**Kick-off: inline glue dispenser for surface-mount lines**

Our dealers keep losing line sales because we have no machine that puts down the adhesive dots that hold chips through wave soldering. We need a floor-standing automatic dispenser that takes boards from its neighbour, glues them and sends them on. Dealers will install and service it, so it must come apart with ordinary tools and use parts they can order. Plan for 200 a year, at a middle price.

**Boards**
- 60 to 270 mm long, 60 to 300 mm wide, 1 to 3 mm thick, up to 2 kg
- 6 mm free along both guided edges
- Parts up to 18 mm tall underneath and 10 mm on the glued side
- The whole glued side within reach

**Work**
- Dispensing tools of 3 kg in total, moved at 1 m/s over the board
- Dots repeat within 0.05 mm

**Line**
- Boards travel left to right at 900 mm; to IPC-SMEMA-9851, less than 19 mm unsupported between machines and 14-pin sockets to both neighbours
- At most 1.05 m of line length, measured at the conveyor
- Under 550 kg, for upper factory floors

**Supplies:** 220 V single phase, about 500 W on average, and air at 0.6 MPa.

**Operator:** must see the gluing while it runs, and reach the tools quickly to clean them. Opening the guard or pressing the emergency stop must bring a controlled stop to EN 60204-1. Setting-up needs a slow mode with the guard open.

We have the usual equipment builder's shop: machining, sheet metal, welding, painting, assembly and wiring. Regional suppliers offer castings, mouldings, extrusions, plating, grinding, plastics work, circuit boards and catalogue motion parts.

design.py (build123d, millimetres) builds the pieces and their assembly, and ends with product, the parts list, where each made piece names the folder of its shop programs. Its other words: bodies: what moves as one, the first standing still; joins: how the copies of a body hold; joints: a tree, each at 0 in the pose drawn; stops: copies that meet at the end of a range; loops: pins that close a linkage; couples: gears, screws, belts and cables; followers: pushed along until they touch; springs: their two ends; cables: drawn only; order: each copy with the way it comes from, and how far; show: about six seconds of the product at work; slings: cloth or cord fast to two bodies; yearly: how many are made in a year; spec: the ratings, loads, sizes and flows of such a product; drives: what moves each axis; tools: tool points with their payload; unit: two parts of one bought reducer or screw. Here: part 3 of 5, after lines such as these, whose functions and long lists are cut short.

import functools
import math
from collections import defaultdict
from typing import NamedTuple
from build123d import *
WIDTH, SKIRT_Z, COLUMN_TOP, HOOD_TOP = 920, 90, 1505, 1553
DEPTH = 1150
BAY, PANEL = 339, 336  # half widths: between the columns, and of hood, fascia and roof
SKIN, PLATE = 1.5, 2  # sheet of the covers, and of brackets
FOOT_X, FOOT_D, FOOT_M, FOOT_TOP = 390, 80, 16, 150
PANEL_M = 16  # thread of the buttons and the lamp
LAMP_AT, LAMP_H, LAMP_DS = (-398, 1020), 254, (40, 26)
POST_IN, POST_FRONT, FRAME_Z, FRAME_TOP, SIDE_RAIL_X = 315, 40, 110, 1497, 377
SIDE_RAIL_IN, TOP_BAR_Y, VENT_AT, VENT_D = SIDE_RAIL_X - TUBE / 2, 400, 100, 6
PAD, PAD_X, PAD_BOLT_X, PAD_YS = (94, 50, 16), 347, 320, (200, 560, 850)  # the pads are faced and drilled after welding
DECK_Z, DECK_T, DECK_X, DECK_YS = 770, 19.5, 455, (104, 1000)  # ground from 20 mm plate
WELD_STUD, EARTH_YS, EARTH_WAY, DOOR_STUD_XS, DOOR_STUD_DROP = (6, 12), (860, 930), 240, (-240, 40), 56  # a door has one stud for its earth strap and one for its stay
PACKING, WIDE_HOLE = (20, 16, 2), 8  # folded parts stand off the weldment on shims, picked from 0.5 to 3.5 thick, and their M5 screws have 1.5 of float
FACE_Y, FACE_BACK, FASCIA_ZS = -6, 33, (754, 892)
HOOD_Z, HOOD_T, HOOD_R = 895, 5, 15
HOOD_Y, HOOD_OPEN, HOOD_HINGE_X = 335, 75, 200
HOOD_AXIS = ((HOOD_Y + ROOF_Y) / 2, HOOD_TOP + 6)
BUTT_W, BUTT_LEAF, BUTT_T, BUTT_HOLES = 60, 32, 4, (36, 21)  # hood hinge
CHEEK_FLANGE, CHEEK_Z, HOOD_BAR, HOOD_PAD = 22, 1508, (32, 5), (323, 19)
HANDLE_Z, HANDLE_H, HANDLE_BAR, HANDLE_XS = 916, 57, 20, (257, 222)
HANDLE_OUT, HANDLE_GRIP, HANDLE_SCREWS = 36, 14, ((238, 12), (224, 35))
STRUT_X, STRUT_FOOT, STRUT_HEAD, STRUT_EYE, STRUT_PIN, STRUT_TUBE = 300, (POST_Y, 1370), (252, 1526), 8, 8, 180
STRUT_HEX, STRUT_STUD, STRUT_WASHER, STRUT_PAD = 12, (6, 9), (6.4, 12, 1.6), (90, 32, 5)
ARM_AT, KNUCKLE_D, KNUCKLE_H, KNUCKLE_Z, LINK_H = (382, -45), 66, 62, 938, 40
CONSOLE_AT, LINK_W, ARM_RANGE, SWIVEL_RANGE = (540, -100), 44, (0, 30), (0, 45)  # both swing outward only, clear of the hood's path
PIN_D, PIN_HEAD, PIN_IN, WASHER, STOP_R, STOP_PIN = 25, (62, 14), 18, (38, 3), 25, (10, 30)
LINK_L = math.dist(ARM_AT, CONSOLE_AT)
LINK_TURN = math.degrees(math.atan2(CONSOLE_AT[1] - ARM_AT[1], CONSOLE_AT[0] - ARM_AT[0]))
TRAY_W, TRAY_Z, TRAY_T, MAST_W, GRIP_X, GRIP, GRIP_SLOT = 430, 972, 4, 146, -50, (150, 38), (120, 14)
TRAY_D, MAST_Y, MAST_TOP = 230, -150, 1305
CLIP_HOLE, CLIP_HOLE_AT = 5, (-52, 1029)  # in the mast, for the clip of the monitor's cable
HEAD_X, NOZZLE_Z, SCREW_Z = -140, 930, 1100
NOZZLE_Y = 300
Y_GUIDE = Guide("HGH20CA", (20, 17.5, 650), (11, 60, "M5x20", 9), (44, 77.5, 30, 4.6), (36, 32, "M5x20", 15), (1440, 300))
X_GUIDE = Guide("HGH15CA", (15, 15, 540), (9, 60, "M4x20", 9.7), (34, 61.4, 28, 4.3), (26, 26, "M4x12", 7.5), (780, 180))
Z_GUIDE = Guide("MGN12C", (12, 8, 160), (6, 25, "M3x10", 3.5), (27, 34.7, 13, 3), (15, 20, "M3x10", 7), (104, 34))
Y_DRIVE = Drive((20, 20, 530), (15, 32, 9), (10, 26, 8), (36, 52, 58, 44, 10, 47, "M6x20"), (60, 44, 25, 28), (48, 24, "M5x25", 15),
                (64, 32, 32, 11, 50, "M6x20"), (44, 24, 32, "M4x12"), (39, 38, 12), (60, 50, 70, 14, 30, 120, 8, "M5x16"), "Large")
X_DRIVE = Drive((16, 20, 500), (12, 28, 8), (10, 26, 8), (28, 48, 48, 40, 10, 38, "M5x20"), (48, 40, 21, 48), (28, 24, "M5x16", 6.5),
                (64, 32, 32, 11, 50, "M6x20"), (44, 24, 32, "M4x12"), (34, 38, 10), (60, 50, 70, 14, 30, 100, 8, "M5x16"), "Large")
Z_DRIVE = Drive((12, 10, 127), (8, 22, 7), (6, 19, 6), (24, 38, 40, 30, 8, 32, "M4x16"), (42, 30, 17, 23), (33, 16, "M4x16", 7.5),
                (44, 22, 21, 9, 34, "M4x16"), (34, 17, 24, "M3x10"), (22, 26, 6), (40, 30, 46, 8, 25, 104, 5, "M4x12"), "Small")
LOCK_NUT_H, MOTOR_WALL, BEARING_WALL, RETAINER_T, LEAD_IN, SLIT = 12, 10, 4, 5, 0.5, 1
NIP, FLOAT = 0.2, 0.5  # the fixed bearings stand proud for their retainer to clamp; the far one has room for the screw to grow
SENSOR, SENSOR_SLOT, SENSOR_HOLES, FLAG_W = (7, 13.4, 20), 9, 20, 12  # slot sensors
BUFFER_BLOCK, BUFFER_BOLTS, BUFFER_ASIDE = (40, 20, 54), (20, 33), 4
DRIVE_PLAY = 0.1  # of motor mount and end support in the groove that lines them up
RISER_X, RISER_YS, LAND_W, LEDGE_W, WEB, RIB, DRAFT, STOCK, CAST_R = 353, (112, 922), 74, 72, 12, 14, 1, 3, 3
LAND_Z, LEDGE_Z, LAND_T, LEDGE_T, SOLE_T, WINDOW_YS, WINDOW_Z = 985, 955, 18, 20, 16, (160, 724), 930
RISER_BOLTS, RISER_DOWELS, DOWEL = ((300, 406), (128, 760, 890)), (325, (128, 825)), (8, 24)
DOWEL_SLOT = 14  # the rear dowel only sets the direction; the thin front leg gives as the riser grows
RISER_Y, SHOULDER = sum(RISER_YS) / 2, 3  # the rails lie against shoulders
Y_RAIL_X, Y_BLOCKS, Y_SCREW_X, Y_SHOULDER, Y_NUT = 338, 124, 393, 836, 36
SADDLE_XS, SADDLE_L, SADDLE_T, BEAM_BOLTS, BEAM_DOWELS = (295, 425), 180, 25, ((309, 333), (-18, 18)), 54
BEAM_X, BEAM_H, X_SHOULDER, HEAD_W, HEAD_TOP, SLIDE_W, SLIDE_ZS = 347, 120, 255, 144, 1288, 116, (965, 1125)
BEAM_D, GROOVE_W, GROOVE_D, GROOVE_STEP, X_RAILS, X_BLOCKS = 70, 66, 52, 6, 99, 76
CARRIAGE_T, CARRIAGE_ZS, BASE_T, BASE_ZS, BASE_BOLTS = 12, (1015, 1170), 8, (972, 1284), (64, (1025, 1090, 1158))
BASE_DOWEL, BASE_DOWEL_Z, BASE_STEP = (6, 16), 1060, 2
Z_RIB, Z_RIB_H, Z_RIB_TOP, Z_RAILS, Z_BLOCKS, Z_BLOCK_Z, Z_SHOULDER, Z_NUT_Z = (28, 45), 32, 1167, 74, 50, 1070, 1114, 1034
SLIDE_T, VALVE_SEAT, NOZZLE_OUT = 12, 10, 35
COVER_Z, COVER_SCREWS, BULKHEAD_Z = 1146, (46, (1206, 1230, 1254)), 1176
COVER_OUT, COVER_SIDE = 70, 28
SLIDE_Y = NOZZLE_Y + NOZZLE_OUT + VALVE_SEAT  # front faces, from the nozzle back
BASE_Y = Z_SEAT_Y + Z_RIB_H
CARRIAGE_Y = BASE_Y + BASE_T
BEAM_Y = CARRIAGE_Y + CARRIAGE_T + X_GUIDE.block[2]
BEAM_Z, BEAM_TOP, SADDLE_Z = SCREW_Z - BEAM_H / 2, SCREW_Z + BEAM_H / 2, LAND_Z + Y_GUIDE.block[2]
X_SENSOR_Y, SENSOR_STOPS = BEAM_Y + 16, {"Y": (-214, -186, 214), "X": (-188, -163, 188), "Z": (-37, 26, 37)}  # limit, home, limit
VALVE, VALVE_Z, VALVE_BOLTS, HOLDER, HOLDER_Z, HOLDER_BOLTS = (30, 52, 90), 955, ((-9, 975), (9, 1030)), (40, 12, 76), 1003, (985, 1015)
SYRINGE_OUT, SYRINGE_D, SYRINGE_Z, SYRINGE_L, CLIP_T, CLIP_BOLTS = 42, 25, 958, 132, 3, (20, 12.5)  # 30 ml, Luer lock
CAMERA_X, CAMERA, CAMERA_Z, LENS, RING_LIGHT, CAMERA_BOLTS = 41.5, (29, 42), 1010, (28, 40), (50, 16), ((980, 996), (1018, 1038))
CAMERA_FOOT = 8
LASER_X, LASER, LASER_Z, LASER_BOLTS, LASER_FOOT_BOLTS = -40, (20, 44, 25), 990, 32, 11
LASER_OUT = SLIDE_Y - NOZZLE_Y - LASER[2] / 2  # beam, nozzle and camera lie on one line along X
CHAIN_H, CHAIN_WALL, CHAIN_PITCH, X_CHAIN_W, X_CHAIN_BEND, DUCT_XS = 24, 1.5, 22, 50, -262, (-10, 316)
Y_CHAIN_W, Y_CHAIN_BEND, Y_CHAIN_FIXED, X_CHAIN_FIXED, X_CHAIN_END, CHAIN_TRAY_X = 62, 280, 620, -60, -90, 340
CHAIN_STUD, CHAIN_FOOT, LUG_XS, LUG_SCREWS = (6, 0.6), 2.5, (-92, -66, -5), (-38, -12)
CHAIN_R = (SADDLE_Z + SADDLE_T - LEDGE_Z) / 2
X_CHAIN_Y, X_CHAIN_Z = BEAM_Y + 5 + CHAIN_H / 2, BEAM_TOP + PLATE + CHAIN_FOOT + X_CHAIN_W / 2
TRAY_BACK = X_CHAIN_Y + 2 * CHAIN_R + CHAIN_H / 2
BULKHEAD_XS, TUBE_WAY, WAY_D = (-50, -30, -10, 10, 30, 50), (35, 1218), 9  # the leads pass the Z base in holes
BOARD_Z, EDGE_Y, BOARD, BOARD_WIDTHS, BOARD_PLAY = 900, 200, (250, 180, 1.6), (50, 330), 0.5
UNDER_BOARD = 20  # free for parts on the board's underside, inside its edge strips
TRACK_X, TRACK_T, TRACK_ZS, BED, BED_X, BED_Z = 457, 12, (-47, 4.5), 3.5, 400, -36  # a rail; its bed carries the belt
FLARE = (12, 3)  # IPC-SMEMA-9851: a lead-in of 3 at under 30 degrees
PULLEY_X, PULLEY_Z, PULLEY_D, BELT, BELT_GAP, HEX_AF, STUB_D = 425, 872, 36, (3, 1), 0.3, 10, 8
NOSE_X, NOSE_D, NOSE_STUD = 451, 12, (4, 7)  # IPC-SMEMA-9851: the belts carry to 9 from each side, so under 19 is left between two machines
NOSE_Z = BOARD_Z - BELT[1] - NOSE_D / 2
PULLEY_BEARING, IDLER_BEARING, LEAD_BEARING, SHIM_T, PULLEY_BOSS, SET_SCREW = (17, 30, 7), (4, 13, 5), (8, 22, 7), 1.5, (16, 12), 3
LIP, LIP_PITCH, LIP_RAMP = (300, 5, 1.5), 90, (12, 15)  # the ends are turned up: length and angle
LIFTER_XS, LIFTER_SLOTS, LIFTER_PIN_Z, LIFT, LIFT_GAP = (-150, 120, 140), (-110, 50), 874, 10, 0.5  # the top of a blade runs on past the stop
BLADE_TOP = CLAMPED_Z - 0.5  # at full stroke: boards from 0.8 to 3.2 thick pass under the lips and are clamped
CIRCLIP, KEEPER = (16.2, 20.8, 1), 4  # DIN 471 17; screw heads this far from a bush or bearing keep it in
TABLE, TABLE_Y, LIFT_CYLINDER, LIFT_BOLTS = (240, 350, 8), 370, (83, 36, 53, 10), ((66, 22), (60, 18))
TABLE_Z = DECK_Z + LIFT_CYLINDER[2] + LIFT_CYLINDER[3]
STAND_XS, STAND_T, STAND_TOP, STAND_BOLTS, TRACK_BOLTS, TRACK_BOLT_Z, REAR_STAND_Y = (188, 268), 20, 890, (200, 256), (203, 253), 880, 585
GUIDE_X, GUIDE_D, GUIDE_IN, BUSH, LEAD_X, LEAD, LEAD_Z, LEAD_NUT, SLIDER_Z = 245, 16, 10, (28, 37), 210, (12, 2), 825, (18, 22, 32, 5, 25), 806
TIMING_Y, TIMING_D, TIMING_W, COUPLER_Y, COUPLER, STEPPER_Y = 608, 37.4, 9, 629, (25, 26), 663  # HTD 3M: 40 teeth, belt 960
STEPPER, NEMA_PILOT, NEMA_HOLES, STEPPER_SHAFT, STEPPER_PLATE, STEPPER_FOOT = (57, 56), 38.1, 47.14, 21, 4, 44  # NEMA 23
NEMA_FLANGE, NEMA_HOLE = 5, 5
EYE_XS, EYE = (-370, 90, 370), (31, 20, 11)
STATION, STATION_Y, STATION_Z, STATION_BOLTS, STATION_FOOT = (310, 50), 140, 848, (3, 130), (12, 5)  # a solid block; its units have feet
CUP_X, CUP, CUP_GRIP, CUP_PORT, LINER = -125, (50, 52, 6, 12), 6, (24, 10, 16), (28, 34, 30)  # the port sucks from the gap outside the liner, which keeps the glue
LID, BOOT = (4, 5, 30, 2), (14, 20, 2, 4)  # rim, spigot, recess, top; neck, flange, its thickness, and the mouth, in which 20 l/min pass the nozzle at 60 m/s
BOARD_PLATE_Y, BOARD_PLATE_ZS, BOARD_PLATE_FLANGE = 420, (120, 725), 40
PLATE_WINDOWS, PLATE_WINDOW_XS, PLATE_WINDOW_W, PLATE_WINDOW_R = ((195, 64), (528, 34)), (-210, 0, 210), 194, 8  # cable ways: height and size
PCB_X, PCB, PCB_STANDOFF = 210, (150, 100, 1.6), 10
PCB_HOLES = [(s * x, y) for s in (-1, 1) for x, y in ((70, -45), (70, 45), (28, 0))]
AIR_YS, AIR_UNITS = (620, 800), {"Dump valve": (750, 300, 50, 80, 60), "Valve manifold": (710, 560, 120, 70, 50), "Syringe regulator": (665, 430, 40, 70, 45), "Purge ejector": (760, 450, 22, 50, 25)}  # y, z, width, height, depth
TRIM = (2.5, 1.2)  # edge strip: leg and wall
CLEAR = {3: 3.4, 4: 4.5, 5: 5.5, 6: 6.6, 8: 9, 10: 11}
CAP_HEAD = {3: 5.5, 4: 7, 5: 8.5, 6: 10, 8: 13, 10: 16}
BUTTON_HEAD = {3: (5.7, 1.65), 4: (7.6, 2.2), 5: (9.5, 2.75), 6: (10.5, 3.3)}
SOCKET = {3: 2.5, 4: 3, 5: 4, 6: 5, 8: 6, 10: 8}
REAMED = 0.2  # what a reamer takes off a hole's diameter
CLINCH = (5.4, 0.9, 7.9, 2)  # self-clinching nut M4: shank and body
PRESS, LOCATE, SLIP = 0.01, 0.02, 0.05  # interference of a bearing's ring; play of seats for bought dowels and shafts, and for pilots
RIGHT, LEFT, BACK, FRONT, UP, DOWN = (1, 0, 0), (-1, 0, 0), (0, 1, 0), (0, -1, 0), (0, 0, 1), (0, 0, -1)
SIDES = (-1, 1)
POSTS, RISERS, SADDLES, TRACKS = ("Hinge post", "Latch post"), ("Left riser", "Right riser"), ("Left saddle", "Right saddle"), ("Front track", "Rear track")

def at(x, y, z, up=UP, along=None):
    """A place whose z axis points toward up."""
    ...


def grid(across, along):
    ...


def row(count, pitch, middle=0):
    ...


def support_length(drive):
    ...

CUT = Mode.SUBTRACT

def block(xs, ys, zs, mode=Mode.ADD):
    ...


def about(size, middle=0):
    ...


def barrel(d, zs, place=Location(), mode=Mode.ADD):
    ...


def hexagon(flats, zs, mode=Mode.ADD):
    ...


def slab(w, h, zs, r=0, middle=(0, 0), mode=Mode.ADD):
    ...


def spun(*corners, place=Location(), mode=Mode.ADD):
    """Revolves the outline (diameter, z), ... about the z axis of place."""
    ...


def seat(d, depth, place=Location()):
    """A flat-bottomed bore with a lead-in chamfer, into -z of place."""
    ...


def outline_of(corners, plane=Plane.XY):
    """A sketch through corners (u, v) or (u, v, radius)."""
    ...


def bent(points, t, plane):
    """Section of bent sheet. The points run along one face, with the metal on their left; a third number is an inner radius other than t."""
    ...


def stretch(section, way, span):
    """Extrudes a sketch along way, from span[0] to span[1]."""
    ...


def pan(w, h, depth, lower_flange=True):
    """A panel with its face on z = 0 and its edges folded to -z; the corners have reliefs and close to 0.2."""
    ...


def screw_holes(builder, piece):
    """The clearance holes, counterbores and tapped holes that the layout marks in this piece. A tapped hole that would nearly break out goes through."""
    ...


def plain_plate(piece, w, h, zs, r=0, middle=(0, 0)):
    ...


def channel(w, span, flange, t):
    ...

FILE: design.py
def make_electrical_plate():
    with BuildPart() as plate:
        channel(2 * (SIDE_RAIL_IN - PACKING[2]), about(BOARD_PLATE_ZS[1] - BOARD_PLATE_ZS[0]), BOARD_PLATE_FLANGE, PLATE)
        with BuildSketch():
            for z, h in PLATE_WINDOWS:
                with Locations(*((x, z - sum(BOARD_PLATE_ZS) / 2) for x in PLATE_WINDOW_XS)):
                    RectangleRounded(PLATE_WINDOW_W, h, PLATE_WINDOW_R)
        extrude(amount=-PLATE, mode=CUT)
        screw_holes(plate, "Electrical plate")
    return plate.part


def make_air_panel():
    return plain_plate("Air panel", AIR_YS[1] - AIR_YS[0], BOARD_PLATE_ZS[1] - BOARD_PLATE_ZS[0], (-PLATE, 0), 5)


def make_interface_board():
    with BuildPart() as board:
        slab(PCB[0], PCB[1], (0, PCB[2]))
        with Locations(*PCB_HOLES):
            Hole(1.6)
    return board.part


# Hood

def make_hood_pane():
    with BuildPart() as pane:
        stretch(bent([(HOOD_Y - FACE_Y, 0), (0, 0, HOOD_R), (0, HOOD_Z - HOOD_TOP)], HOOD_T, Plane.YZ), RIGHT, about(2 * PANEL))
        screw_holes(pane, "Hood pane")
    return pane.part


def hood_cheek(piece, s):
    inset, flange, top, front = 2 * PLATE, -CHEEK_FLANGE, HOOD_TOP - HOOD_T, FACE_Y + HOOD_T
    low, under, back, wide = HOOD_Z - top, CHEEK_Z - top, HOOD_AXIS[0] - BUTT_HOLES[1] + HOOD_BAR[0] / 2 - front, FACE_BACK - front
    bar, corner = back - HOOD_BAR[0], HOOD_R + 9
    web = [(inset, low + inset), (wide, low + inset), (wide, under, 4), (back, under, 6), (back, 0), (bar, 0), (bar, -inset), (inset, -inset, HOOD_R - inset)]
    with BuildPart() as cheek:
        stretch(outline_of(web, Plane.YZ), RIGHT, (-PLATE, 0))
        stretch(bent([(flange, 0), (0, 0), (0, 2 * inset)], PLATE, Plane.XY), UP, (low + 2 * inset, -corner))
        stretch(bent([(0, -2 * inset), (0, 0), (flange, 0)], PLATE, Plane.XZ), BACK, (corner, bar - 3))
        stretch(bent([(flange, low), (0, low), (0, low + 2 * inset)], PLATE, Plane.XZ), BACK, (2 * inset, wide))
        if s < 0:
            mirror(about=Plane.YZ, mode=Mode.REPLACE)
        screw_holes(cheek, piece)
    return cheek.part


def make_left_hood_cheek():
    return hood_cheek("Left hood cheek", -1)


def make_right_hood_cheek():
    return hood_cheek("Right hood cheek", 1)


def make_strut_pad():  # spreads the gas spring's moment over the cheek
    return plain_plate("Strut pad", *STRUT_PAD[:2], (0, STRUT_PAD[2]), 4)


def make_hood_bar():
    return plain_plate("Hood bar", 2 * (PANEL - PLATE), HOOD_BAR[0], (0, HOOD_BAR[1]))


HANDLE_SLANT, HANDLE_UNDER = (HANDLE_XS[0] - HANDLE_XS[1]) / HANDLE_H, HANDLE_H - HANDLE_BAR
HANDLE_TOE = HANDLE_XS[0] - HANDLE_BAR * math.hypot(1, HANDLE_SLANT)
HANDLE_KNEE = HANDLE_TOE - HANDLE_SLANT * HANDLE_UNDER
FINGER_ROOM = (about(2 * round(HANDLE_KNEE - 12)), (0, HANDLE_H), (0, HANDLE_OUT - HANDLE_GRIP))


def make_handle():
    half = [(HANDLE_KNEE, HANDLE_UNDER, 9), (HANDLE_TOE, 0, 2), (HANDLE_XS[0], 0, 2), (HANDLE_XS[1], HANDLE_H, 16)]
    with BuildPart() as handle:
        stretch(outline_of(half + [(-x, y, r) for x, y, r in half[::-1]]), UP, (0, HANDLE_OUT))
        block(*FINGER_ROOM, CUT)
        screw_holes(handle, "Handle")
    return handle.part


def strut_journal(seat_x):
    """Outline from the tip to the hexagon, and the groove of the clip."""
    collar, d = seat_x - STRUT_X - STRUT_EYE / 2 - 0.1, STRUT_PIN - 0.05
    groove = collar + STRUT_EYE + 0.3
    return [(d - 1, groove + 3), (d, groove + 2.5), (d, collar)], (groove, groove + 0.8)


STUD_OUTLINE = [(STRUT_STUD[0] - 1.6, -STRUT_STUD[1]), (STRUT_STUD[0], 0.8 - STRUT_STUD[1]), (STRUT_STUD[0], 0)]
STUD_RELIEF, CLIP_GROOVE, STRUT_SEATS = (4.6, (-STRUT_WASHER[2], 0)), 6, {"Post strut pin": POST_IN - STRUT_WASHER[2], "Hood strut pin": PANEL - PLATE - STRUT_PAD[2]}


def turned_groove(d, zs):
    spun((d, zs[0]), (2 * d, zs[0]), (2 * d, zs[1]), (d, zs[1]), mode=CUT)


def strut_pin(piece, stud):
    journal, groove = strut_journal(STRUT_SEATS[piece])
    with BuildPart() as pin:
        hexagon(STRUT_HEX, (0, journal[-1][1]))
        spun((0, journal[0][1]), *journal, (0, journal[-1][1]))
        turned_groove(CLIP_GROOVE, groove)  # DIN 6799
        if stud:
            spun((0, -STRUT_STUD[1]), *STUD_OUTLINE, (0, 0))
            turned_groove(*STUD_RELIEF)
        screw_holes(pin, piece)
    return pin.part


def make_post_strut_pin():
    return strut_pin("Post strut pin", stud=True)


def make_hood_strut_pin():
    return strut_pin("Hood strut pin", stud=False)


# Console

def knuckle(piece, stem):
    with BuildPart() as part:
        with BuildSketch():
            Circle(KNUCKLE_D / 2)
            Rectangle(KNUCKLE_D, stem, align=(Align.CENTER, Align.MIN))
        extrude(amount=-KNUCKLE_H)
        seat(PIN_D, KNUCKLE_H)
        seat(PIN_D, 1, at(0, 0, -KNUCKLE_H, DOWN))
        barrel(STOP_PIN[0] + LOCATE, (-STOP_PIN[1] / 2, 0), Pos(0, STOP_R), CUT)
        barrel(STOP_PIN[0] - REAMED, (-STOP_PIN[1] / 2 - 1, 0), Pos(0, STOP_R), CUT)  # drilled past the reamer
        screw_holes(part, piece)
    return part.part


def make_console_bracket():
    return knuckle("Console bracket", POST_FRONT - ARM_AT[1])


def make_console_lug():
    return knuckle("Console lug", CONSOLE_AT[1] - MAST_Y - TRAY_T)


def make_console_link():
    play = math.degrees(0.1 / STOP_R)
    grooves = ((0, 0, 1, 90 - ARM_RANGE[1], ARM_RANGE), (LINK_L, LINK_H, -1, -90 + SWIVEL_RANGE[0], SWIVEL_RANGE))
    with BuildPart() as link:
        with BuildSketch() as outline:
            with Locations((0, 0), (LINK_L, 0)):
                Circle(KNUCKLE_D / 2)
            Rectangle(LINK_L, LINK_W, align=(Align.MIN, Align.CENTER))
            fillet(outline.vertices().filter_by(lambda v: abs(abs(v.Y) - LINK_W / 2) < 0.01), 30)
        extrude(amount=LINK_H)
        for x, z, way, start, swing in grooves:  # the stop dowels run in these
            seat(PIN_D, PIN_IN + 2, at(x, 0, z, (0, 0, -way)))
            with BuildSketch(Plane.XY.offset(z)):
                SlotArc(Edge.make_circle(STOP_R, Plane((x, 0, 0)), start - LINK_TURN + play, start - LINK_TURN + swing[1] - swing[0] - play), STOP_PIN[0] + 0.2)
            extrude(amount=STOP_PIN[1] / 2 - WASHER[1] + 1, dir=(0, 0, way), mode=CUT)
        screw_holes(link, "Console link")
    return link.part


PIN_END, PIN_FIT = -(KNUCKLE_H + 2 * WASHER[1] + PIN_IN), PIN_D - 0.06
PIN_SHANK = [(PIN_FIT - 2, PIN_END), (PIN_FIT, PIN_END + 1), (PIN_FIT, 0)]
PIN_CAP = [(PIN_HEAD[0] - 4, PIN_HEAD[1]), (PIN_HEAD[0], PIN_HEAD[1] - 2), (PIN_HEAD[0], 0)]


def make_pivot_pin():
    with BuildPart() as pin:
        spun((0, PIN_END), *PIN_SHANK, *PIN_CAP[::-1], (0, PIN_HEAD[1]))
        screw_holes(pin, "Pivot pin")
    return pin.part


def make_friction_washer():
    with BuildPart() as washer:
        barrel(WASHER[0], (0, WASHER[1]))
        Hole(PIN_D / 2 + 0.5)
    return washer.part


def make_console_tray():
    t, front = TRAY_T, -TRAY_D
    with BuildPart() as tray:
        slab(TRAY_W, TRAY_D - 3 * t, (-t, 0), 10, (0, (front + t) / 2))
        stretch(bent([(-4 * t, -t), (t, -t), (t, MAST_TOP - TRAY_Z)], t, Plane.YZ), RIGHT, about(MAST_W))
        stretch(bent([(front + 4 * t, 0), (front, 0), (front, -GRIP[1])], t, Plane.YZ), RIGHT, about(GRIP[0], GRIP_X))
        corners = tray.edges().filter_by(Axis.Y).group_by(Axis.Z)
        fillet(corners[0] + corners[-1], 10)
        with BuildSketch(Plane.XZ.offset(-front)):
            with Locations((GRIP_X, -4 * t - GRIP_SLOT[1] / 2)):  # two thicknesses clear of the bend
                SlotOverall(*GRIP_SLOT)
        extrude(amount=-t, mode=CUT)
        barrel(CLIP_HOLE, (0, t), at(CLIP_HOLE_AT[0], 0, CLIP_HOLE_AT[1] - TRAY_Z, BACK), CUT)
        screw_holes(tray, "Console tray")
    return tray.part

# Gantry

def riser_casting(s):
    """The riser as cast, with its machining stock: a web on the parting, and flanges, legs and a sole drawn to both sides of it."""
    (front, back), (opening, pillar) = ([y - RISER_Y for y in ys] for ys in (RISER_YS, WINDOW_YS))
    leg, crown, ledge, window = opening - RIB, LAND_Z - DECK_Z + SHOULDER + STOCK, LEDGE_Z - DECK_Z, WINDOW_Z - DECK_Z

    def side_view(top):
        return outline_of([(front, -STOCK), (opening, -STOCK), (opening, window, 12), (pillar, window, 12), (pillar, -STOCK), (back, -STOCK),
                           (back, top), (leg, top), (leg, SOLE_T, 6), (front, SOLE_T, 4)], Plane.YZ)

    def bay(ys, zs, way, reach):
        with BuildPart(mode=Mode.PRIVATE) as sand:
            corners = [(ys[0], zs[0], 12), (ys[1], zs[0], 12), (ys[1], zs[1], 12), (ys[0], zs[1], 12)]
            extrude(outline_of(corners, Plane.YZ.offset(way * WEB / 2)), amount=reach, dir=(way, 0, 0), taper=-DRAFT)
            fillet(sand.edges().group_by(Axis((0, 0, 0), (way, 0, 0)))[0], CAST_R)
        return sand.part

    with BuildPart() as casting:
        for way, reach, top, under in ((-s, LAND_W, crown, LAND_Z - DECK_Z - LAND_T), (s, LEDGE_W, ledge + STOCK, ledge - LEDGE_T)):
            extrude(side_view(top), amount=reach, dir=(way, 0, 0), taper=DRAFT)
            add([bay((pillar + RIB, back - RIB), (SOLE_T, under), way, reach), bay((opening - 2, pillar + 2), (window - 40, under), way, reach)], mode=CUT)
            extrude(side_view(crown), amount=WEB / 2, dir=(way, 0, 0), taper=DRAFT)
        fillet(casting.edges().sort_by_distance((s * WEB / 2, 0, ledge + STOCK))[0], CAST_R)
    return casting.part


def riser_seats(s):
    """What is milled from the top: the rail's land and the ledge of the drive or chain, each up to the shoulder that lines it up."""
    along, land, ledge = about(RISER_YS[1] - RISER_YS[0] + 20), LAND_Z - DECK_Z, LEDGE_Z - DECK_Z
    return (((-s * LAND_W, s * (Y_RAIL_X + Y_GUIDE.rail[0] / 2 - RISER_X)), along, (land, land + SHOULDER)),
            ((s * (Y_SCREW_X - Y_DRIVE.mount[0] / 2 - RISER_X), s * LEDGE_W), along, (ledge, ledge + STOCK + 1)))


def riser(piece, s):
    with BuildPart() as part:
        add(riser_casting(s))
        block(about(4 * LAND_W), about(DEPTH), (0, LAND_Z - DECK_Z + SHOULDER), Mode.INTERSECT)
        for milled in riser_seats(s):
            block(*milled, CUT)
        with BuildSketch():
            with Locations((s * (RISER_DOWELS[0] - RISER_X), RISER_DOWELS[1][1] - RISER_Y)):
                SlotOverall(DOWEL_SLOT, DOWEL[0] + LOCATE, rotation=90)
        extrude(amount=SOLE_T + 1, mode=CUT)
        screw_holes(part, piece)
    return part.part


def make_left_riser():
    return riser("Left riser", -1)


def make_right_riser():
    return riser("Right riser", 1)


def make_buffer_block():
    length, w, high = BUFFER_BLOCK
    return plain_plate("Buffer block", length, w, (0, high), middle=(length / 2, 0))


def make_left_saddle():
    return plain_plate("Left saddle", SADDLE_XS[1] - SADDLE_XS[0], SADDLE_L, (0, SADDLE_T), 6)


def make_right_saddle():
    return plain_plate("Right saddle", SADDLE_XS[1] - SADDLE_XS[0], SADDLE_L, (0, SADDLE_T), 6)


def beam_section(stock=0):
    """Corners (y, z) of the extruded profile; stock: what it has over the rail seats, the drive's seat in the groove and the underside."""
    edge, step, drive = (X_RAILS + X_GUIDE.rail[0]) / 2 - stock, GROOVE_D - GROOVE_STEP, (X_DRIVE.mount[0] + DRIVE_PLAY) / 2 - stock
    half = [(BEAM_D, BEAM_H / 2), (-SHOULDER, BEAM_H / 2), (-SHOULDER, edge), (-stock, edge), (-stock, GROOVE_W / 2), (step, GROOVE_W / 2), (step, drive), (GROOVE_D - stock, drive)]
    return half + [(y, -z - stock * (z == BEAM_H / 2)) for y, z in half[::-1]]


def make_beam():
    with BuildPart() as beam:
        stretch(outline_of(beam_section(), Plane.YZ), RIGHT, about(2 * BEAM_X))
        screw_holes(beam, "Beam")
    return beam.part


def motor_mount(axis, drive):
    (w, below, above, floor, _, _), (_, outside, wide), length = drive.mount, drive.bearing, drive.mount_length
    with BuildPart() as mount:
        block(about(w), (-below, above), (NIP, length))
        block(about(w), (floor - below, above), (2 * wide + BEARING_WALL, length - MOTOR_WALL), CUT)
        seat(outside, 2 * wide - NIP, at(0, 0, NIP, DOWN))
        barrel(outside - 5, (0, 2 * wide + BEARING_WALL), mode=CUT)
        seat(drive.motor[1] + SLIP, MOTOR_WALL, Pos(0, 0, length))
        screw_holes(mount, f"{axis} motor mount")
    return mount.part


def make_y_motor_mount():
    return motor_mount("Y", Y_DRIVE)


def make_x_motor_mount():
    return motor_mount("X", X_DRIVE)


def make_z_motor_mount():
    return motor_mount("Z", Z_DRIVE)


def retainer(drive):
    with BuildPart() as part:
        slab(drive.retainer[0], drive.retainer[0], (0, RETAINER_T), 4)
        Hole(drive.retainer[1] / 2)
        screw_holes(part, f"{drive.size} retainer")
    return part.part


def make_large_retainer():
    return retainer(Y_DRIVE)


def make_small_retainer():
    return retainer(Z_DRIVE)


def support_boss(drive):
    return round(1.35 * drive.far[1])


def end_support(drive):
    (w, below, _, floor, _, _), (_, outside, wide), length = drive.mount, drive.far, support_length(drive)
    boss = support_boss(drive)
    with BuildPart() as support:
        block(about(w), (-below, floor - below), (-length, 0))
        block(about(boss), (-below, boss / 2), (-length, 0))
        seat(outside + LOCATE, wide + FLOAT)
        barrel(outside - 5, (-length, 0), mode=CUT)
        screw_holes(support, f"{drive.size} end support")
    return support.part


def make_large_end_support():
    return end_support(Y_DRIVE)


def make_small_end_support():
    return end_support(Z_DRIVE)


def nut_housing(axis, drive):
    w, length, below, above = drive.housing
    with BuildPart() as housing:
        block(about(w), (-below, above), (0, length))
        seat(drive.nut[0] + SLIP, length, Rot(180, 0, 0))
        screw_holes(housing, f"{axis} nut housing")
    return housing.part


def make_y_nut_housing():
    return nut_housing("Y", Y_DRIVE)


def make_x_nut_housing():
    return nut_housing("X", X_DRIVE)


def make_z_nut_housing():
    return nut_housing("Z", Z_DRIVE)


def make_x_carriage():
    return plain_plate("X carriage", HEAD_W, CARRIAGE_ZS[1] - CARRIAGE_ZS[0], (-CARRIAGE_T, 0), 4, (0, sum(CARRIAGE_ZS) / 2 - SCREW_Z))


def make_z_base():
    rib_top, edge = Z_RIB_TOP - BASE_ZS[0], (Z_RAILS + Z_GUIDE.rail[0]) / 2
    with BuildPart() as base:
        block(about(HEAD_W), (0, BASE_T), (0, BASE_ZS[1] - BASE_ZS[0]))
        for s in SIDES:
            block((s * Z_RIB[0], s * Z_RIB[1]), (-Z_RIB_H, 0), (0, rib_top))
            block((s * edge, s * Z_RIB[1]), (-Z_RIB_H - 2, 0), (0, rib_top))  # the rail's shoulder
            block((s * (Z_DRIVE.mount[0] + DRIVE_PLAY) / 2, s * Z_RIB[0]), (-BASE_STEP, 0), (0, rib_top))  # the drive's shoulder
            for x, z in (*((x, BULKHEAD_Z) for x in BULKHEAD_XS[4:]), TUBE_WAY):
                barrel(WAY_D, (0, BASE_T), at(s * x, 0, z - BASE_ZS[0], BACK), CUT)
        screw_holes(base, "Z base")
    return base.part


def make_z_slide():
    return plain_plate("Z slide", SLIDE_W, SLIDE_ZS[1] - SLIDE_ZS[0], (-SLIDE_T, 0), 4)


def make_valve_holder():
    w, t, h = HOLDER
    with BuildPart() as holder:
        slab(w, h, (0, t), 2)
        block(about(VALVE[0] + 0.1), about(h), (VALVE_SEAT, t), CUT)
        screw_holes(holder, "Valve holder")
    return holder.part


def make_syringe_clip():
    with BuildPart() as clip:
        with BuildSketch():
            Circle(VALVE[0] / 2 + 2)
            Rectangle(VALVE[0], SYRINGE_OUT - CLIP_BOLTS[1] + 5, align=(Align.CENTER, Align.MIN))
            Circle(SYRINGE_D / 2 + 0.2, mode=CUT)
        extrude(amount=CLIP_T)
        screw_holes(clip, "Syringe clip")
    return clip.part


def make_camera_bracket():
    (low, high), reach = CAMERA_BOLTS[0], SLIDE_Y - NOZZLE_Y - CAMERA[0] / 2
    with BuildPart() as bracket:
        block(about(CAMERA[0]), (low - 12 - CAMERA_Z, 0), (0, CAMERA_FOOT))
        block(about(CAMERA[0]), (0, CAMERA[1] - 6), (0, reach))
        with BuildSketch():
            with Locations((0, (low + high) / 2 - CAMERA_Z)):
                SlotCenterToCenter(high - low + 6, CLEAR[4], rotation=90)  # sets the focus
        extrude(amount=CAMERA_FOOT, mode=CUT)
        screw_holes(bracket, "Camera bracket")
    return bracket.part


def make_laser_bracket():
    return plain_plate("Laser bracket", *LASER[:2], (0, LASER_OUT), 2)


def make_head_cover():
    with BuildPart() as cover:
        pan(HEAD_W, HEAD_TOP - COVER_Z, COVER_SIDE, lower_flange=False)
        screw_holes(cover, "Head cover")
    return cover.part


def make_y_flag():
    """Wide enough to keep the limit sensor dark until the buffers have bottomed."""
    tip, top = LAND_Z + SENSOR[2] - SENSOR_SLOT + 2 - SADDLE_Z - SADDLE_T / 2, 8
    return plain_plate("Y flag", 2 * FLAG_W, top - tip, (0, SKIN), 1, (0, (top + tip) / 2))


def make_z_flag():
    tip, w = BASE_Y - SENSOR[2] + SENSOR_SLOT - 2 - SLIDE_Y - SLIDE_T / 2, FLAG_W
    half = [(tip, w / 2), (6, w / 2), (6, w, 2), (-6, w, 2)]
    with BuildPart() as flag:
        stretch(outline_of(half + [(x, -y, *rest) for x, y, *rest in half[::-1]]), UP, (0, SKIN))
        screw_holes(flag, "Z flag")
    return flag.part


def angle(piece, points, t, width):
    """A strip bent to the section points in YZ."""
    with BuildPart() as part:
        stretch(bent(points, t, Plane.YZ), RIGHT, about(width))
        screw_holes(part, piece)
    return part.part


def make_x_flag():
    back = X_SENSOR_Y + SKIN / 2 - CARRIAGE_Y - CARRIAGE_T / 2
    return angle("X flag", [(-CARRIAGE_T / 2, -SKIN), (back, -SKIN), (back, BEAM_Z - SENSOR[2] + SENSOR_SLOT - 2 - CARRIAGE_ZS[0])], SKIN, FLAG_W + 10)


def make_chain_tray():
    back = TRAY_BACK + PLATE - BEAM_Y
    return angle("Chain tray", [(2, 0), (back, 0), (back, X_CHAIN_W + 4)], PLATE, 2 * CHAIN_TRAY_X)


def make_chain_lug():
    front, back, (left, split, right) = 0.5 - CARRIAGE_T / 2, X_CHAIN_Y - CHAIN_H / 2 - CARRIAGE_Y - CARRIAGE_T / 2, LUG_XS
    with BuildPart() as lug:
        stretch(bent([(front, 0), (back, 0), (back, X_CHAIN_Z + X_CHAIN_W / 2 - CARRIAGE_ZS[1])], PLATE, Plane.YZ), RIGHT, (left, split))
        stretch(outline_of([(split, front), (right, front, 3), (right, CARRIAGE_T, 3), (split, CARRIAGE_T)]), UP, (0, PLATE))
        screw_holes(lug, "Chain lug")
    return lug.part


# Conveyor

def track_section(inward):
    """Corners (y, z) of the extruded profile."""
    (low, high), bed_top = TRACK_ZS, -BELT[1] - 0.1
    return [(inward * y, z) for y, z in ((-TRACK_T, low), (0, low), (0, BED_Z), (BED, BED_Z), (BED, bed_top), (0, bed_top), (0, high), (-TRACK_T, high))][::inward]


FLARE_DEPTH = TRACK_ZS[1] + BELT[1]


def flare(s, inward):
    """Where the lead-in leaves the guiding face, and where it meets the rail's end."""
    return (s * (TRACK_X - FLARE[0]), 0), (s * TRACK_X, -inward * FLARE[1])


def track(piece, inward):
    outer = at(PULLEY_X, -inward * TRACK_T, PULLEY_Z - BOARD_Z, (0, -inward, 0))
    with BuildPart() as part:
        stretch(outline_of(track_section(inward), Plane.YZ), RIGHT, about(2 * TRACK_X))
        for s in SIDES:  # the pulleys run where the bed is cut away
            block((s * BED_X, s * TRACK_X), (0, inward * BED), TRACK_ZS, CUT)
            extrude(outline_of([*flare(s, inward), (s * TRACK_X, 0)], Plane.XY.offset(TRACK_ZS[1])), amount=FLARE_DEPTH, dir=DOWN, mode=CUT)
        seat(PULLEY_BEARING[1] - PRESS, PULLEY_BEARING[2], outer)
        barrel(PULLEY_BEARING[1] - 5, (-TRACK_T, 0), outer, CUT)
        screw_holes(part, piece)
    return part.part


def make_front_track():
    return track(TRACKS[0], 1)


def make_rear_track():
    return track(TRACKS[1], -1)


RIM = [(PULLEY_D, 0.2), (PULLEY_D, BED), (PULLEY_D + 1.6, BED), (PULLEY_D + 1.6, BED + 1)]  # the flange stays under the belt's face
HUB_D, HUB_ZS, HEX_HOLE = PULLEY_BEARING[0] + PRESS, (-TRACK_T - 3, PULLEY_BEARING[2] - TRACK_T), HEX_AF + 0.15
HUB_GROOVE = (-TRACK_T - CIRCLIP[2] - 0.1, -TRACK_T)  # DIN 471
PULLEY_HUB = [(HUB_D - 1, HUB_ZS[0]), (HUB_D, HUB_ZS[0] + 0.5), (HUB_D, HUB_ZS[1]), (PULLEY_BEARING[0] + 4, HUB_ZS[1]), (PULLEY_BEARING[0] + 4, RIM[0][1])]
PULLEY_COLLAR = [(PULLEY_BOSS[0] - 1, PULLEY_BOSS[1]), (PULLEY_BOSS[0], PULLEY_BOSS[1] - 0.5), (PULLEY_BOSS[0], BED + 1)]
IDLER_TOP, IDLER_HOLE = SHIM_T + IDLER_BEARING[2], IDLER_BEARING[1] - 4
IDLER_COLLAR = [(PULLEY_BOSS[0] - 0.4, IDLER_TOP), (PULLEY_BOSS[0], IDLER_TOP - 0.2), (PULLEY_BOSS[0], BED + 1)]


def make_belt_pulley():
    with BuildPart() as pulley:
        spun((0, HUB_ZS[0]), *PULLEY_HUB, *RIM, *PULLEY_COLLAR[::-1], (0, PULLEY_BOSS[1]))
        turned_groove(CIRCLIP[0], HUB_GROOVE)
        hexagon(HEX_HOLE, (HUB_ZS[0], PULLEY_BOSS[1]), CUT)
        barrel(SET_SCREW, (0, PULLEY_BOSS[0]), at(0, 0, PULLEY_BOSS[1] - SET_SCREW, FRONT), CUT)
    return pulley.part


def make_idler():
    with BuildPart() as idler:
        spun((IDLER_HOLE, RIM[0][1]), *RIM, *IDLER_COLLAR[::-1], (IDLER_HOLE, IDLER_TOP))
        seat(IDLER_BEARING[1] - PRESS, IDLER_BEARING[2], Pos(0, 0, IDLER_TOP))
    return idler.part


HEX_L = COUPLER_Y - 1 - (EDGE_Y - TRACK_T - 2)
HEX_STUB = [(STUB_D - 1, HEX_L + COUPLER[1] / 2), (STUB_D, HEX_L + COUPLER[1] / 2 - 0.5), (STUB_D, HEX_L)]


def make_hexagon_shaft():
    with BuildPart() as shaft:
        hexagon(HEX_AF, (0, HEX_L))
        spun((0, HEX_STUB[0][1]), *HEX_STUB, (0, HEX_L))
    return shaft.part


def make_lifter_blade():
    low, stroke, (left, foot, nose) = TABLE_Z + TABLE[2] + LIFT_GAP - LIFTER_PIN_Z, LIFT - LIFT_GAP, LIFTER_XS
    high, neck = BLADE_TOP - stroke - LIFTER_PIN_Z, BOARD_Z - UNDER_BOARD + 1 - LIFTER_PIN_Z
    window = (EYE[0] + 5, EYE[1] + stroke + 2.5)  # for the board sensor
    with BuildPart() as blade:
        with BuildSketch(Plane.XY.offset(-SKIN / 2)):
            Polygon((left, low), (foot, low), (foot, neck), (nose, neck), (nose, high), (left, high), align=None)
            fillet(vertices(), 2)
            with Locations((EYE_XS[1], neck - window[1] / 2)):
                RectangleRounded(*window, 2, mode=CUT)
            with Locations(*((x, -stroke / 2) for x in LIFTER_SLOTS)):
                SlotOverall(stroke + 5, 5.2, rotation=90, mode=CUT)
        extrude(amount=SKIN)
    return blade.part


def make_clamp_lip():
    (length, over, t), ramp = LIP, Vector(LIP_RAMP[0], 0).rotate(Axis.Z, LIP_RAMP[1])
    with BuildPart() as lip:
        stretch(bent([(-length / 2 - ramp.X, ramp.Y), (-length / 2, 0), (length / 2, 0), (length / 2 + ramp.X, ramp.Y)], t, Plane.XZ), BACK, (-TRACK_T, over))
        screw_holes(lip, "Clamp lip")
    return lip.part


def make_lift_table():
    return plain_plate("Lift table", TABLE[0], TABLE[1], (0, TABLE[2]), 6)


def stand(piece, s, outward_y):
    """Carries a guide shaft and a lead screw's bearing, both from its inner face."""
    inner = lambda x: at(s * (x - sum(STAND_XS) / 2), 0, LEAD_Z - DECK_Z, (0, -outward_y, 0))
    with BuildPart() as part:
        block(about(STAND_XS[1] - STAND_XS[0]), (0, outward_y * STAND_T), (0, (STAND_TOP if outward_y < 0 else LEAD_Z + 20) - DECK_Z))
        seat(GUIDE_D + LOCATE, GUIDE_IN, inner(GUIDE_X))
        seat(LEAD_BEARING[1] - PRESS, LEAD_BEARING[2], inner(LEAD_X))
        barrel(LEAD_BEARING[1] - 6, (-STAND_T, 0), inner(LEAD_X), CUT)
        screw_holes(part, piece)
    return part.part


def make_left_front_stand():
    return stand("Left front stand", -1, -1)


def make_right_front_stand():
    return stand("Right front stand", 1, -1)


def make_left_rear_stand():
    return stand("Left rear stand", -1, 1)


def make_right_rear_stand():
    return stand("Right rear stand", 1, 1)


def slider(piece, s):
    front = lambda x: at(s * (x - sum(STAND_XS) / 2), 0, LEAD_Z - SLIDER_Z, FRONT)
    with BuildPart() as part:
        block(about(STAND_XS[1] - STAND_XS[0]), (0, BUSH[1]), (0, STAND_TOP - SLIDER_Z))
        seat(BUSH[0] + LOCATE, BUSH[1], front(GUIDE_X))
        seat(LEAD_NUT[0] + 0.2, BUSH[1], front(LEAD_X))
        screw_holes(part, piece)
    return part.part


def make_left_slider():
    return slider("Left slider", -1)


def make_right_slider():
    return slider("Right slider", 1)


def stepper_bracket(piece, axis_z):
    high = axis_z - DECK_Z
    with BuildPart() as bracket:
        stretch(bent([(-STEPPER_FOOT, 0), (0, 0), (0, high + STEPPER[0] / 2 + 1.5)], STEPPER_PLATE, Plane.YZ), RIGHT, about(STEPPER[0] + 3))
        barrel(NEMA_PILOT + 0.3, (0, STEPPER_PLATE), at(0, 0, high, FRONT), CUT)  # NEMA 23
        screw_holes(bracket, piece)
    return bracket.part


def make_width_motor_bracket():
    return stepper_bracket("Width motor bracket", LEAD_Z)


def make_belt_motor_bracket():
    return stepper_bracket("Belt motor bracket", PULLEY_Z)


def make_service_bracket():
    return plain_plate("Service bracket", *STATION, (0, STATION_Z - DECK_Z))


def make_purge_cup():
    d, high, wall, floor = CUP
    with BuildPart() as cup:
        spun((0, 0), (d, 0), (d, high - 1), (d - 2, high), (d - 2 * wall, high), (d - 2 * wall, floor), (0, floor))
        screw_holes(cup, "Purge cup")
    return cup.part


LID_SPIGOT = CUP[0] - 2 * CUP[2] - 0.4
LID_OUTSIDE = [(LID_SPIGOT - 2, -LID[1]), (LID_SPIGOT, 1 - LID[1]), (LID_SPIGOT, 0), (CUP[0], 0), (CUP[0], LID[0])]
LID_RECESS = [(LID[2] + 0.4, -LID[1]), (LID[2], 0.2 - LID[1]), (LID[2], LID[0] - LID[3])]


def make_purge_lid():
    """It lifts off by hand, and the vacuum draws it tight."""
    with BuildPart() as lid:
        spun(*LID_OUTSIDE, (BOOT[0], LID[0]), (BOOT[0], LID[0] - LID[3]), *LID_RECESS[::-1])
    return lid.part


# ---------------------------------------------------------------------------------------------------------------------
# Bought parts, to their catalogue sizes

def shank(d, length):
    lead = min(0.12 * d, 0.6)
    return [(0, -length), (d - 2 * lead, -length), (d, lead - length), (d, 0)]


def make_cap_screw(d, length):
    head = CAP_HEAD[d]
    with BuildPart() as screw:
        spun(*shank(d, length), (head, 0), (head, 0.9 * d), (head - 0.2 * d, d), (0, d))
        hexagon(SOCKET[d], (0.45 * d, d), CUT)
    return screw.part


def make_button_screw(d, length):
    head, high = BUTTON_HEAD[d]
    with BuildPart() as screw:
        spun(*shank(d, length), (head, 0), (head, 0.15 * high), (0.9 * head, 0.4 * high), (0.45 * head, high), (0, high))
        hexagon(0.6 * d, (0.3 * high, high), CUT)
    return screw.part


def make_flange_screw():
    head, high = BUTTON_HEAD[5]
    with BuildPart() as screw:
        spun(*shank(5, 12), (11.8, 0), (11.8, 1), (0.9 * head, 1), (0.45 * head, high), (0, high))
        hexagon(3, (0.3 * high, high), CUT)
    return screw.part


def make_nut(d, flats, high):
    with BuildPart() as nut:
        hexagon(flats, (0, high))
        Hole(d / 2)
    return nut.part


def turned(*corners):
    with BuildPart() as part:
        spun(*corners)
    return part.part


def ring(bore, outside, high):
    return turned((bore, 0), (outside, 0), (outside, high), (bore, high))


def race(bore, outside, _):
    return bore + 0.32 * (outside - bore)


def make_bearing(sizes):
    return ring(race(*sizes) + 0.4, sizes[1], sizes[2])


def make_bearing_ring(sizes):
    return ring(sizes[0], race(*sizes), sizes[2])


def make_dowel(d, length):
    return turned((0, 0), (d - 1.2, 0), (d, 0.6), (d, length - 0.6), (d - 1.2, length), (0, length))


def make_set_screw(d, length):
    with BuildPart() as screw:
        spun(*shank(d, length), (0, 0))
        hexagon(d / 2, (-d / 2, 0), CUT)
    return screw.part


def make_shoulder_screw():
    with BuildPart() as screw:
        spun(*shank(4, 7), (5, 0), (5, 2), (9, 2), (9, 4.5), (0, 4.5))
        hexagon(3, (2.5, 4.5), CUT)
    return screw.part


def make_strut_clip():
    with BuildPart() as clip:
        spun((6, 0), (12, 0), (12, 0.7), (6, 0.7))
        block((0, 6), about(5.3), (0, 0.7), CUT)
    return clip.part


def make_circlip():
    bore, outside, t = CIRCLIP
    with BuildPart() as clip:
        spun((bore, 0), (outside, 0), (outside, t), (bore, t))
        block((0, outside), about(2), (0, t), CUT)
    return clip.part


def make_clinch_nut():
    neck, low, body, high = CLINCH
    return turned((4, -low), (neck, -low), (neck, 0), (body, 0), (body, high), (4, high))


def make_weld_stud():
    d, high = WELD_STUD
    with BuildPart() as stud:
        spun((0, 0), (2.5 * d, 0), (2.5 * d, 1.5), (2 * d, 1.5), (2 * d, 3), (d, 3), (d, high), (0, high))  # flange and ring terminal
        hexagon(10, (3, 8))
    return stud.part


def edge_strip(h):
    """A U-section laid round a window of the electrical plate."""
    (leg, wall), w = TRIM, PLATE_WINDOW_W
    with BuildPart() as strip:
        slab(w, h, (-PLATE, 0), PLATE_WINDOW_R)
        for zs in ((0, wall), (-PLATE - wall, -PLATE)):
            slab(w + 2 * leg, h + 2 * leg, zs, PLATE_WINDOW_R + leg)
        slab(w - 2 * wall, h - 2 * wall, (-PLATE - wall, wall), PLATE_WINDOW_R - wall, mode=CUT)
    return strip.part


def make_levelling_foot():
    floor = FRAME_Z - PAD[2]
    with BuildPart() as foot:
        spun(*shank(FOOT_M, FOOT_TOP - floor)[:3], (FOOT_M, floor - 26), (30, floor - 20), (FOOT_D - 12, floor - 13), (FOOT_D, floor - 5), (FOOT_D, floor), (0, floor))
        hexagon(22, (floor - 32, floor - 21))
    return foot.part


def rail_section(guide, play):
    w, h = guide.rail[0] / 2 + play, guide.rail[1]
    half = [(w, 0), (w, 0.4 * h + play), (w - 0.12 * h, 0.5 * h + play), (w - 0.12 * h, 0.65 * h - play), (w, 0.75 * h - play), (w, h + play)]
    return outline_of(half + [(-y, z) for y, z in half[::-1]], Plane.YZ)


def make_rail(axis, guide):
    with BuildPart() as rail:
        stretch(rail_section(guide, 0), RIGHT, about(guide.rail[2]))
        screw_holes(rail, f"{axis} rail")
    return rail.part


def make_block(axis, guide):
    w, length, high, gap = guide.block
    with BuildPart() as part:
        block(about(0.66 * length), about(w), (gap, high))
        block(about(length), about(w - 1), (gap, high - 0.5))  # end caps with their wipers
        extrude(rail_section(guide, 0.04), amount=length, both=True, mode=CUT)
        screw_holes(part, f"{axis} block")
    return part.part


def make_buffer(d, high, stud):
    return turned(*shank(*stud), (d, 0), (d, high - 1), (d - 2, high), (0, high))


def stub_end(drive):
    return 2 * drive.bearing[2] + LOCK_NUT_H + 2 + round(0.4 * drive.coupling[1])


def make_ball_screw(drive):
    (d, _, length), (journal, _, wide), (far, _, far_w), stub = drive.screw, drive.bearing, drive.far, drive.coupling[2]
    thread, tail, end = 2 * wide + LOCK_NUT_H + 1, -length - far_w - 1, stub_end(drive)
    return turned((0, tail), (far - 1, tail), (far, tail + 0.5), (far, -length), (min(d, race(*drive.far)), -length), (min(d, race(*drive.far)), 1 - length), (d, 1 - length), (d, 0),
                  (journal, 0), (journal, thread), (stub, thread), (stub, end - 0.5), (stub - 1, end), (0, end))


def make_ball_nut(axis, drive):
    body, length, flange, flats, t, _, _ = drive.nut
    with BuildPart() as nut:
        spun((0, -t), (flange, -t), (flange, 0), (body, 0), (body, length - t), (0, length - t))
        block(about(flange), about(flats), (-t, length), Mode.INTERSECT)
        Hole(drive.screw[0] / 2 + 0.05)
        screw_holes(nut, f"{axis} ball nut")
    return nut.part


def make_lock_nut(drive):
    with BuildPart() as nut:
        barrel(race(*drive.bearing) - 0.4, (0, BEARING_WALL + 1))
        hexagon(round(1.5 * drive.bearing[0] + 0.6), (BEARING_WALL + 1, LOCK_NUT_H))
        Hole(drive.bearing[0] / 2)
    return nut.part


def make_coupling(piece, d, length, first, second):
    """Two slit hubs and the disc pack between them."""
    a, b = about(0.16 * length, length / 2)
    with BuildPart() as coupling:
        spun((0, 0), (d, 0), (d, a), (d - 4, a), (d - 4, b), (d, b), (d, length), (0, length))
        barrel(first, (0, length), mode=CUT)
        barrel(second, (length / 2 - 0.5, length), mode=CUT)
        for zs in ((0, a), (b, length)):
            block((0, d), about(SLIT), zs, CUT)
        screw_holes(coupling, piece)
    return coupling.part


def make_motor(axis, drive):
    flange, pilot, _, shaft, _, length, t, _ = drive.motor
    with BuildPart() as motor:
        slab(flange, flange, (0, t), 3)
        with BuildSketch(Plane.XY.offset(t)) as body:
            Rectangle(flange, flange)
            chamfer(body.vertices(), 0.32 * flange)
        extrude(amount=length - t - 26)
        barrel(flange - 4, (length - 26, length))  # encoder
        barrel(pilot, (-3, 0))
        for z in (length - 44, length - 14):  # sockets for power and encoder
            block(about(16), (0, flange / 2 + 8), about(14, z))
        barrel(shaft + 0.1, (-3, length - 30), mode=CUT)
        screw_holes(motor, f"{axis} motor")
    return motor.part


def make_rotor(drive):
    _, _, _, shaft, out, length, _, _ = drive.motor
    return turned((0, -out), (shaft - 1, -out), (shaft, 0.5 - out), (shaft, length - 30.1), (0, length - 30.1))


def make_slot_sensor():
    with BuildPart() as sensor:
        block(about(SENSOR[0]), about(SENSOR_HOLES + 6), (0, 3))
        block(about(SENSOR[0]), about(SENSOR[1]), (0, SENSOR[2]))
        block(about(SENSOR[0]), about(5), (SENSOR[2] - SENSOR_SLOT, SENSOR[2]), CUT)
        screw_holes(sensor, "Slot sensor")
    return sensor.part


def cable_chain(width, runs):
    """A chain round the origin; its two runs lie along +x at y = -CHAIN_R and +CHAIN_R, and snap onto the studs of the end brackets."""
    links = [Pos(x, s * CHAIN_R) for s, run in zip(SIDES, runs) for x in range(int(run - CHAIN_PITCH), 8, -CHAIN_PITCH)]
    links += [Rot(0, 0, a) * Pos(0, CHAIN_R) for a in row(6, 30, 90)]
    with BuildPart() as chain:
        with BuildSketch(Plane.XY.offset(-width / 2)):
            with BuildLine():
                Line((runs[0], -CHAIN_R), (0, -CHAIN_R))
                ThreePointArc((0, -CHAIN_R), (-CHAIN_R, 0), (0, CHAIN_R))
                Line((0, CHAIN_R), (runs[1], CHAIN_R))
            trace(line_width=CHAIN_H)
            with Locations(*((run - CHAIN_STUD[0], s * CHAIN_R) for s, run in zip(SIDES, runs))):
                Circle(CHAIN_STUD[0] / 2 + 0.05, mode=CUT)
        extrude(amount=CHAIN_WALL, dir=UP)
        mirror(about=Plane.XY)
        with Locations(*(link * Pos(0, s * (CHAIN_H - CHAIN_WALL - 1) / 2) for link in links for s in SIDES)):
            Box(10, CHAIN_WALL, width - 2)
    return chain.part


def make_chain_end(axis, width):
    (stud, barb), inside = CHAIN_STUD, width / 2 - CHAIN_WALL - 0.05
    with BuildPart() as end:
        block((0.2, CHAIN_PITCH), (-CHAIN_H / 2, CHAIN_FOOT - CHAIN_H / 2), about(width))
        for s in SIDES:
            block((0.2, CHAIN_PITCH), about(CHAIN_H), (s * (inside - 1.5), s * width / 2))
            block((-2 * stud, 1), about(CHAIN_H - 8), (s * (inside - 1.5), s * inside))
            spun((0, 0), (stud, 0), (stud, barb / 2), (stud - barb, barb), (0, barb), place=at(-stud, 0, s * inside, (0, 0, s)))
        screw_holes(end, f"{axis} chain end")
    return end.part


def make_cable_duct():
    along = about(DUCT_XS[1] - DUCT_XS[0])
    with BuildPart() as duct:
        block(along, about(X_CHAIN_W), (0, 40))
        block(along, about(X_CHAIN_W - 3), (1.5, 38.5), CUT)
    return duct.part


def make_jet_valve():
    (w, depth, high), low, feed = VALVE, VALVE_Z - NOZZLE_Z, SYRINGE_Z - NOZZLE_Z
    with BuildPart() as valve:
        slab(w, depth, (low, low + high), 2, (0, NOZZLE_OUT - depth / 2))
        spun((0, 0), (2, 0), (7, 5), (14, 5), (14, 10), (22, 10), (22, low), (0, low))  # nozzle, its nut and the heated fluid chamber
        slab(14, SYRINGE_OUT + 8, (feed - 14, feed), 3, (0, -(SYRINGE_OUT + 8) / 2))
        spun((0, 0), (10, 0), (10, 10), (14, 10), (14, 26), (0, 26), place=Pos(0, 0, low + high))  # stroke adjuster
        for x in row(2, 16):  # air port and solenoid socket
            barrel(9, (low + high, low + high + 9), Pos(x, 18))
        barrel(8, (feed - 9, feed), Pos(0, -SYRINGE_OUT), CUT)  # Luer lock
        screw_holes(valve, "Jet valve")
    return valve.part


def make_syringe():
    d, top = SYRINGE_D, SYRINGE_L
    return turned((0, -8), (8, -8), (8, 0), (11, 0), (d, 12), (d, top - 12), (d + 10, top - 12), (d + 10, top - 4), (9, top - 4), (9, top + 4), (0, top + 4))


def make_camera():
    with BuildPart() as camera:
        slab(CAMERA[0], CAMERA[0], (0, CAMERA[1]), 2)
        barrel(25.4, (0, 5), mode=CUT)  # C-mount
        barrel(12, (CAMERA[1], CAMERA[1] + 8))
        screw_holes(camera, "Camera")
    return camera.part


def make_lens():
    d, end = LENS[0], -LENS[1]
    return turned((0, 4), (25.4, 4), (25.4, 0), (d, 0), (d, -12), (d - 2, -12), (d - 2, -22), (d, -22), (d, end), (25.5, end), (25.5, end + 5), (0, end + 5))


def make_ring_light():
    d, high = RING_LIGHT
    return turned((21, 3.5), (25.5, 3.5), (25.5, 0), (d, 0), (d, -high), (d - 4, -high), (21, -6))


def box_unit(piece, w, h, depth, r=1):
    """A sensor or switch in a plain case on z = 0."""
    return plain_plate(piece, w, h, (0, depth), r)


def make_cover_pillar():
    with BuildPart() as pillar:
        hexagon(7, (0, COVER_OUT))
        spun(*shank(4, 7), (0, 0))
        screw_holes(pillar, "Cover pillar")
    return pillar.part


def panel_part(d, behind, *head):
    """A part with a thread of diameter d behind the panel, and the outline head in front of it."""
    return turned((0, -behind), (d - 1, -behind), (d, 0.5 - behind), (d, 0), *head)


def make_signal_lamp():
    (low, high), tier = LAMP_DS, (LAMP_H - 60) / 3
    size = lambda z: low - (low - high) * max(z - 140, 0) / (LAMP_H - 140)
    seams = [corner for z in (60, 60 + tier, 60 + 2 * tier) for corner in ((size(z), z - 1), (size(z) - 1.5, z), (size(z), z + 1))]
    return panel_part(PANEL_M, 14, (low, 0), *seams[:6], (low, 140), *seams[6:], (high, LAMP_H - 2), (high - 4, LAMP_H), (0, LAMP_H))

def make_stepper():
    side, length = STEPPER
    with BuildPart() as motor:
        slab(side, side, (-NEMA_FLANGE, 0), 5)
        with Locations(*grid(NEMA_HOLES, NEMA_HOLES)):
            Hole(NEMA_HOLE / 2)
        with BuildSketch(Plane.XY.offset(-length)) as body:
            Rectangle(side, side)
            chamfer(body.vertices(), 0.32 * side)
        extrude(amount=length - NEMA_FLANGE)
        barrel(NEMA_PILOT, (0, 1.6))
        barrel(STUB_D + 0.1, (8 - length, 1.6), mode=CUT)
    return motor.part


def make_stepper_rotor():
    return turned((0, 8.1 - STEPPER[1]), (STUB_D, 8.1 - STEPPER[1]), (STUB_D, STEPPER_SHAFT - 0.5), (STUB_D - 1, STEPPER_SHAFT), (0, STEPPER_SHAFT))


def make_lead_screw():
    thread, end = REAR_STAND_Y - EDGE_Y + TRACK_T, COUPLER_Y + COUPLER[1] / 2 - 1 - EDGE_Y + TRACK_T
    return turned(*shank(STUB_D, LEAD_BEARING[2] + 1), (LEAD[0], 0), (LEAD[0], thread), (STUB_D, thread), (STUB_D, end - 0.5), (STUB_D - 1, end), (0, end))


def make_lead_nut():
    body, length, flange, t, _ = LEAD_NUT
    with BuildPart() as nut:
        spun((LEAD[0] + 0.1, -length), (body, -length), (body, 0), (flange, 0), (flange, t), (LEAD[0] + 0.1, t))
        screw_holes(nut, "Lead nut")
    return nut.part


def make_guide_shaft():
    with BuildPart() as shaft:
        barrel(GUIDE_D, about(REAR_STAND_Y - EDGE_Y + TRACK_T + 2 * GUIDE_IN))
        chamfer(shaft.edges().filter_by(GeomType.CIRCLE), LEAD_IN)
        screw_holes(shaft, "Guide shaft")
    return shaft.part


def make_timing_pulley():
    d, flange, w = TIMING_D, TIMING_D + 5, TIMING_W + 2
    with BuildPart() as pulley:
        spun((STUB_D, 0), (flange, 0), (flange, 1), (d, 1), (d, w), (flange, w), (flange, w + 1), (20, w + 1), (20, 20), (STUB_D, 20))
        screw_holes(pulley, "Timing pulley")
    return pulley.part


def belt(centres, d, t, width):
    with BuildPart() as loop:
        with BuildSketch():
            SlotCenterToCenter(centres, d + 2 * t)
            SlotCenterToCenter(centres, d, mode=CUT)
        extrude(amount=width)
    return loop.part


def make_conveyor_belt():
    """It runs round pulley, nose rollers and idler."""
    rise = NOSE_Z - PULLEY_Z
    wheels = [(Vector(PULLEY_X, 0), PULLEY_D / 2), (Vector(NOSE_X, rise), NOSE_D / 2), (Vector(-NOSE_X, rise), NOSE_D / 2), (Vector(-PULLEY_X, 0), PULLEY_D / 2)]
    runs = list(zip(wheels, wheels[1:] + wheels[:1]))
    normals = [(b - a).normalized().rotate(Axis.Z, -math.degrees(math.acos((ra - rb) / (b - a).length))) for (a, ra), (b, rb) in runs]
    with BuildPart() as loop:
        with BuildSketch():
            for t, mode in ((BELT[1], Mode.ADD), (0, CUT)):
                with BuildLine():
                    for k, ((a, ra), (b, rb)) in enumerate(runs):
                        ThreePointArc(*(a + way.normalized() * (ra + t) for way in (normals[k - 1], normals[k - 1] + normals[k], normals[k])))
                        Line(a + normals[k] * (ra + t), b + normals[k] * (rb + t))
                make_face(mode=mode)
        extrude(amount=BELT[0], dir=UP)
    return loop.part


def make_nose_stud():
    with BuildPart() as stud:
        spun(*shank(*NOSE_STUD), (6, 0), (6, BED), (8, BED), (8, BED + 1), (0, BED + 1))
        hexagon(2.5, (2, BED + 1), CUT)
    return stud.part


def make_nose_roller():
    return turned((6.05, RIM[0][1]), *((d - PULLEY_D + NOSE_D, z) for d, z in RIM), (8.5, BED + 1), (8.5, BED - 0.1), (6.05, BED - 0.1))


LIFT_RODS = ((-24, 12), (0, 10), (24, 12))  # x, diameter


def make_lift_cylinder():
    w, depth, high, _ = LIFT_CYLINDER
    with BuildPart() as cylinder:
        slab(w, depth, (0, high), 2)
        for x, d in LIFT_RODS:
            barrel(d + 0.1, (high - 35, high), Pos(x, 0), CUT)
        screw_holes(cylinder, "Lift cylinder")
    return cylinder.part
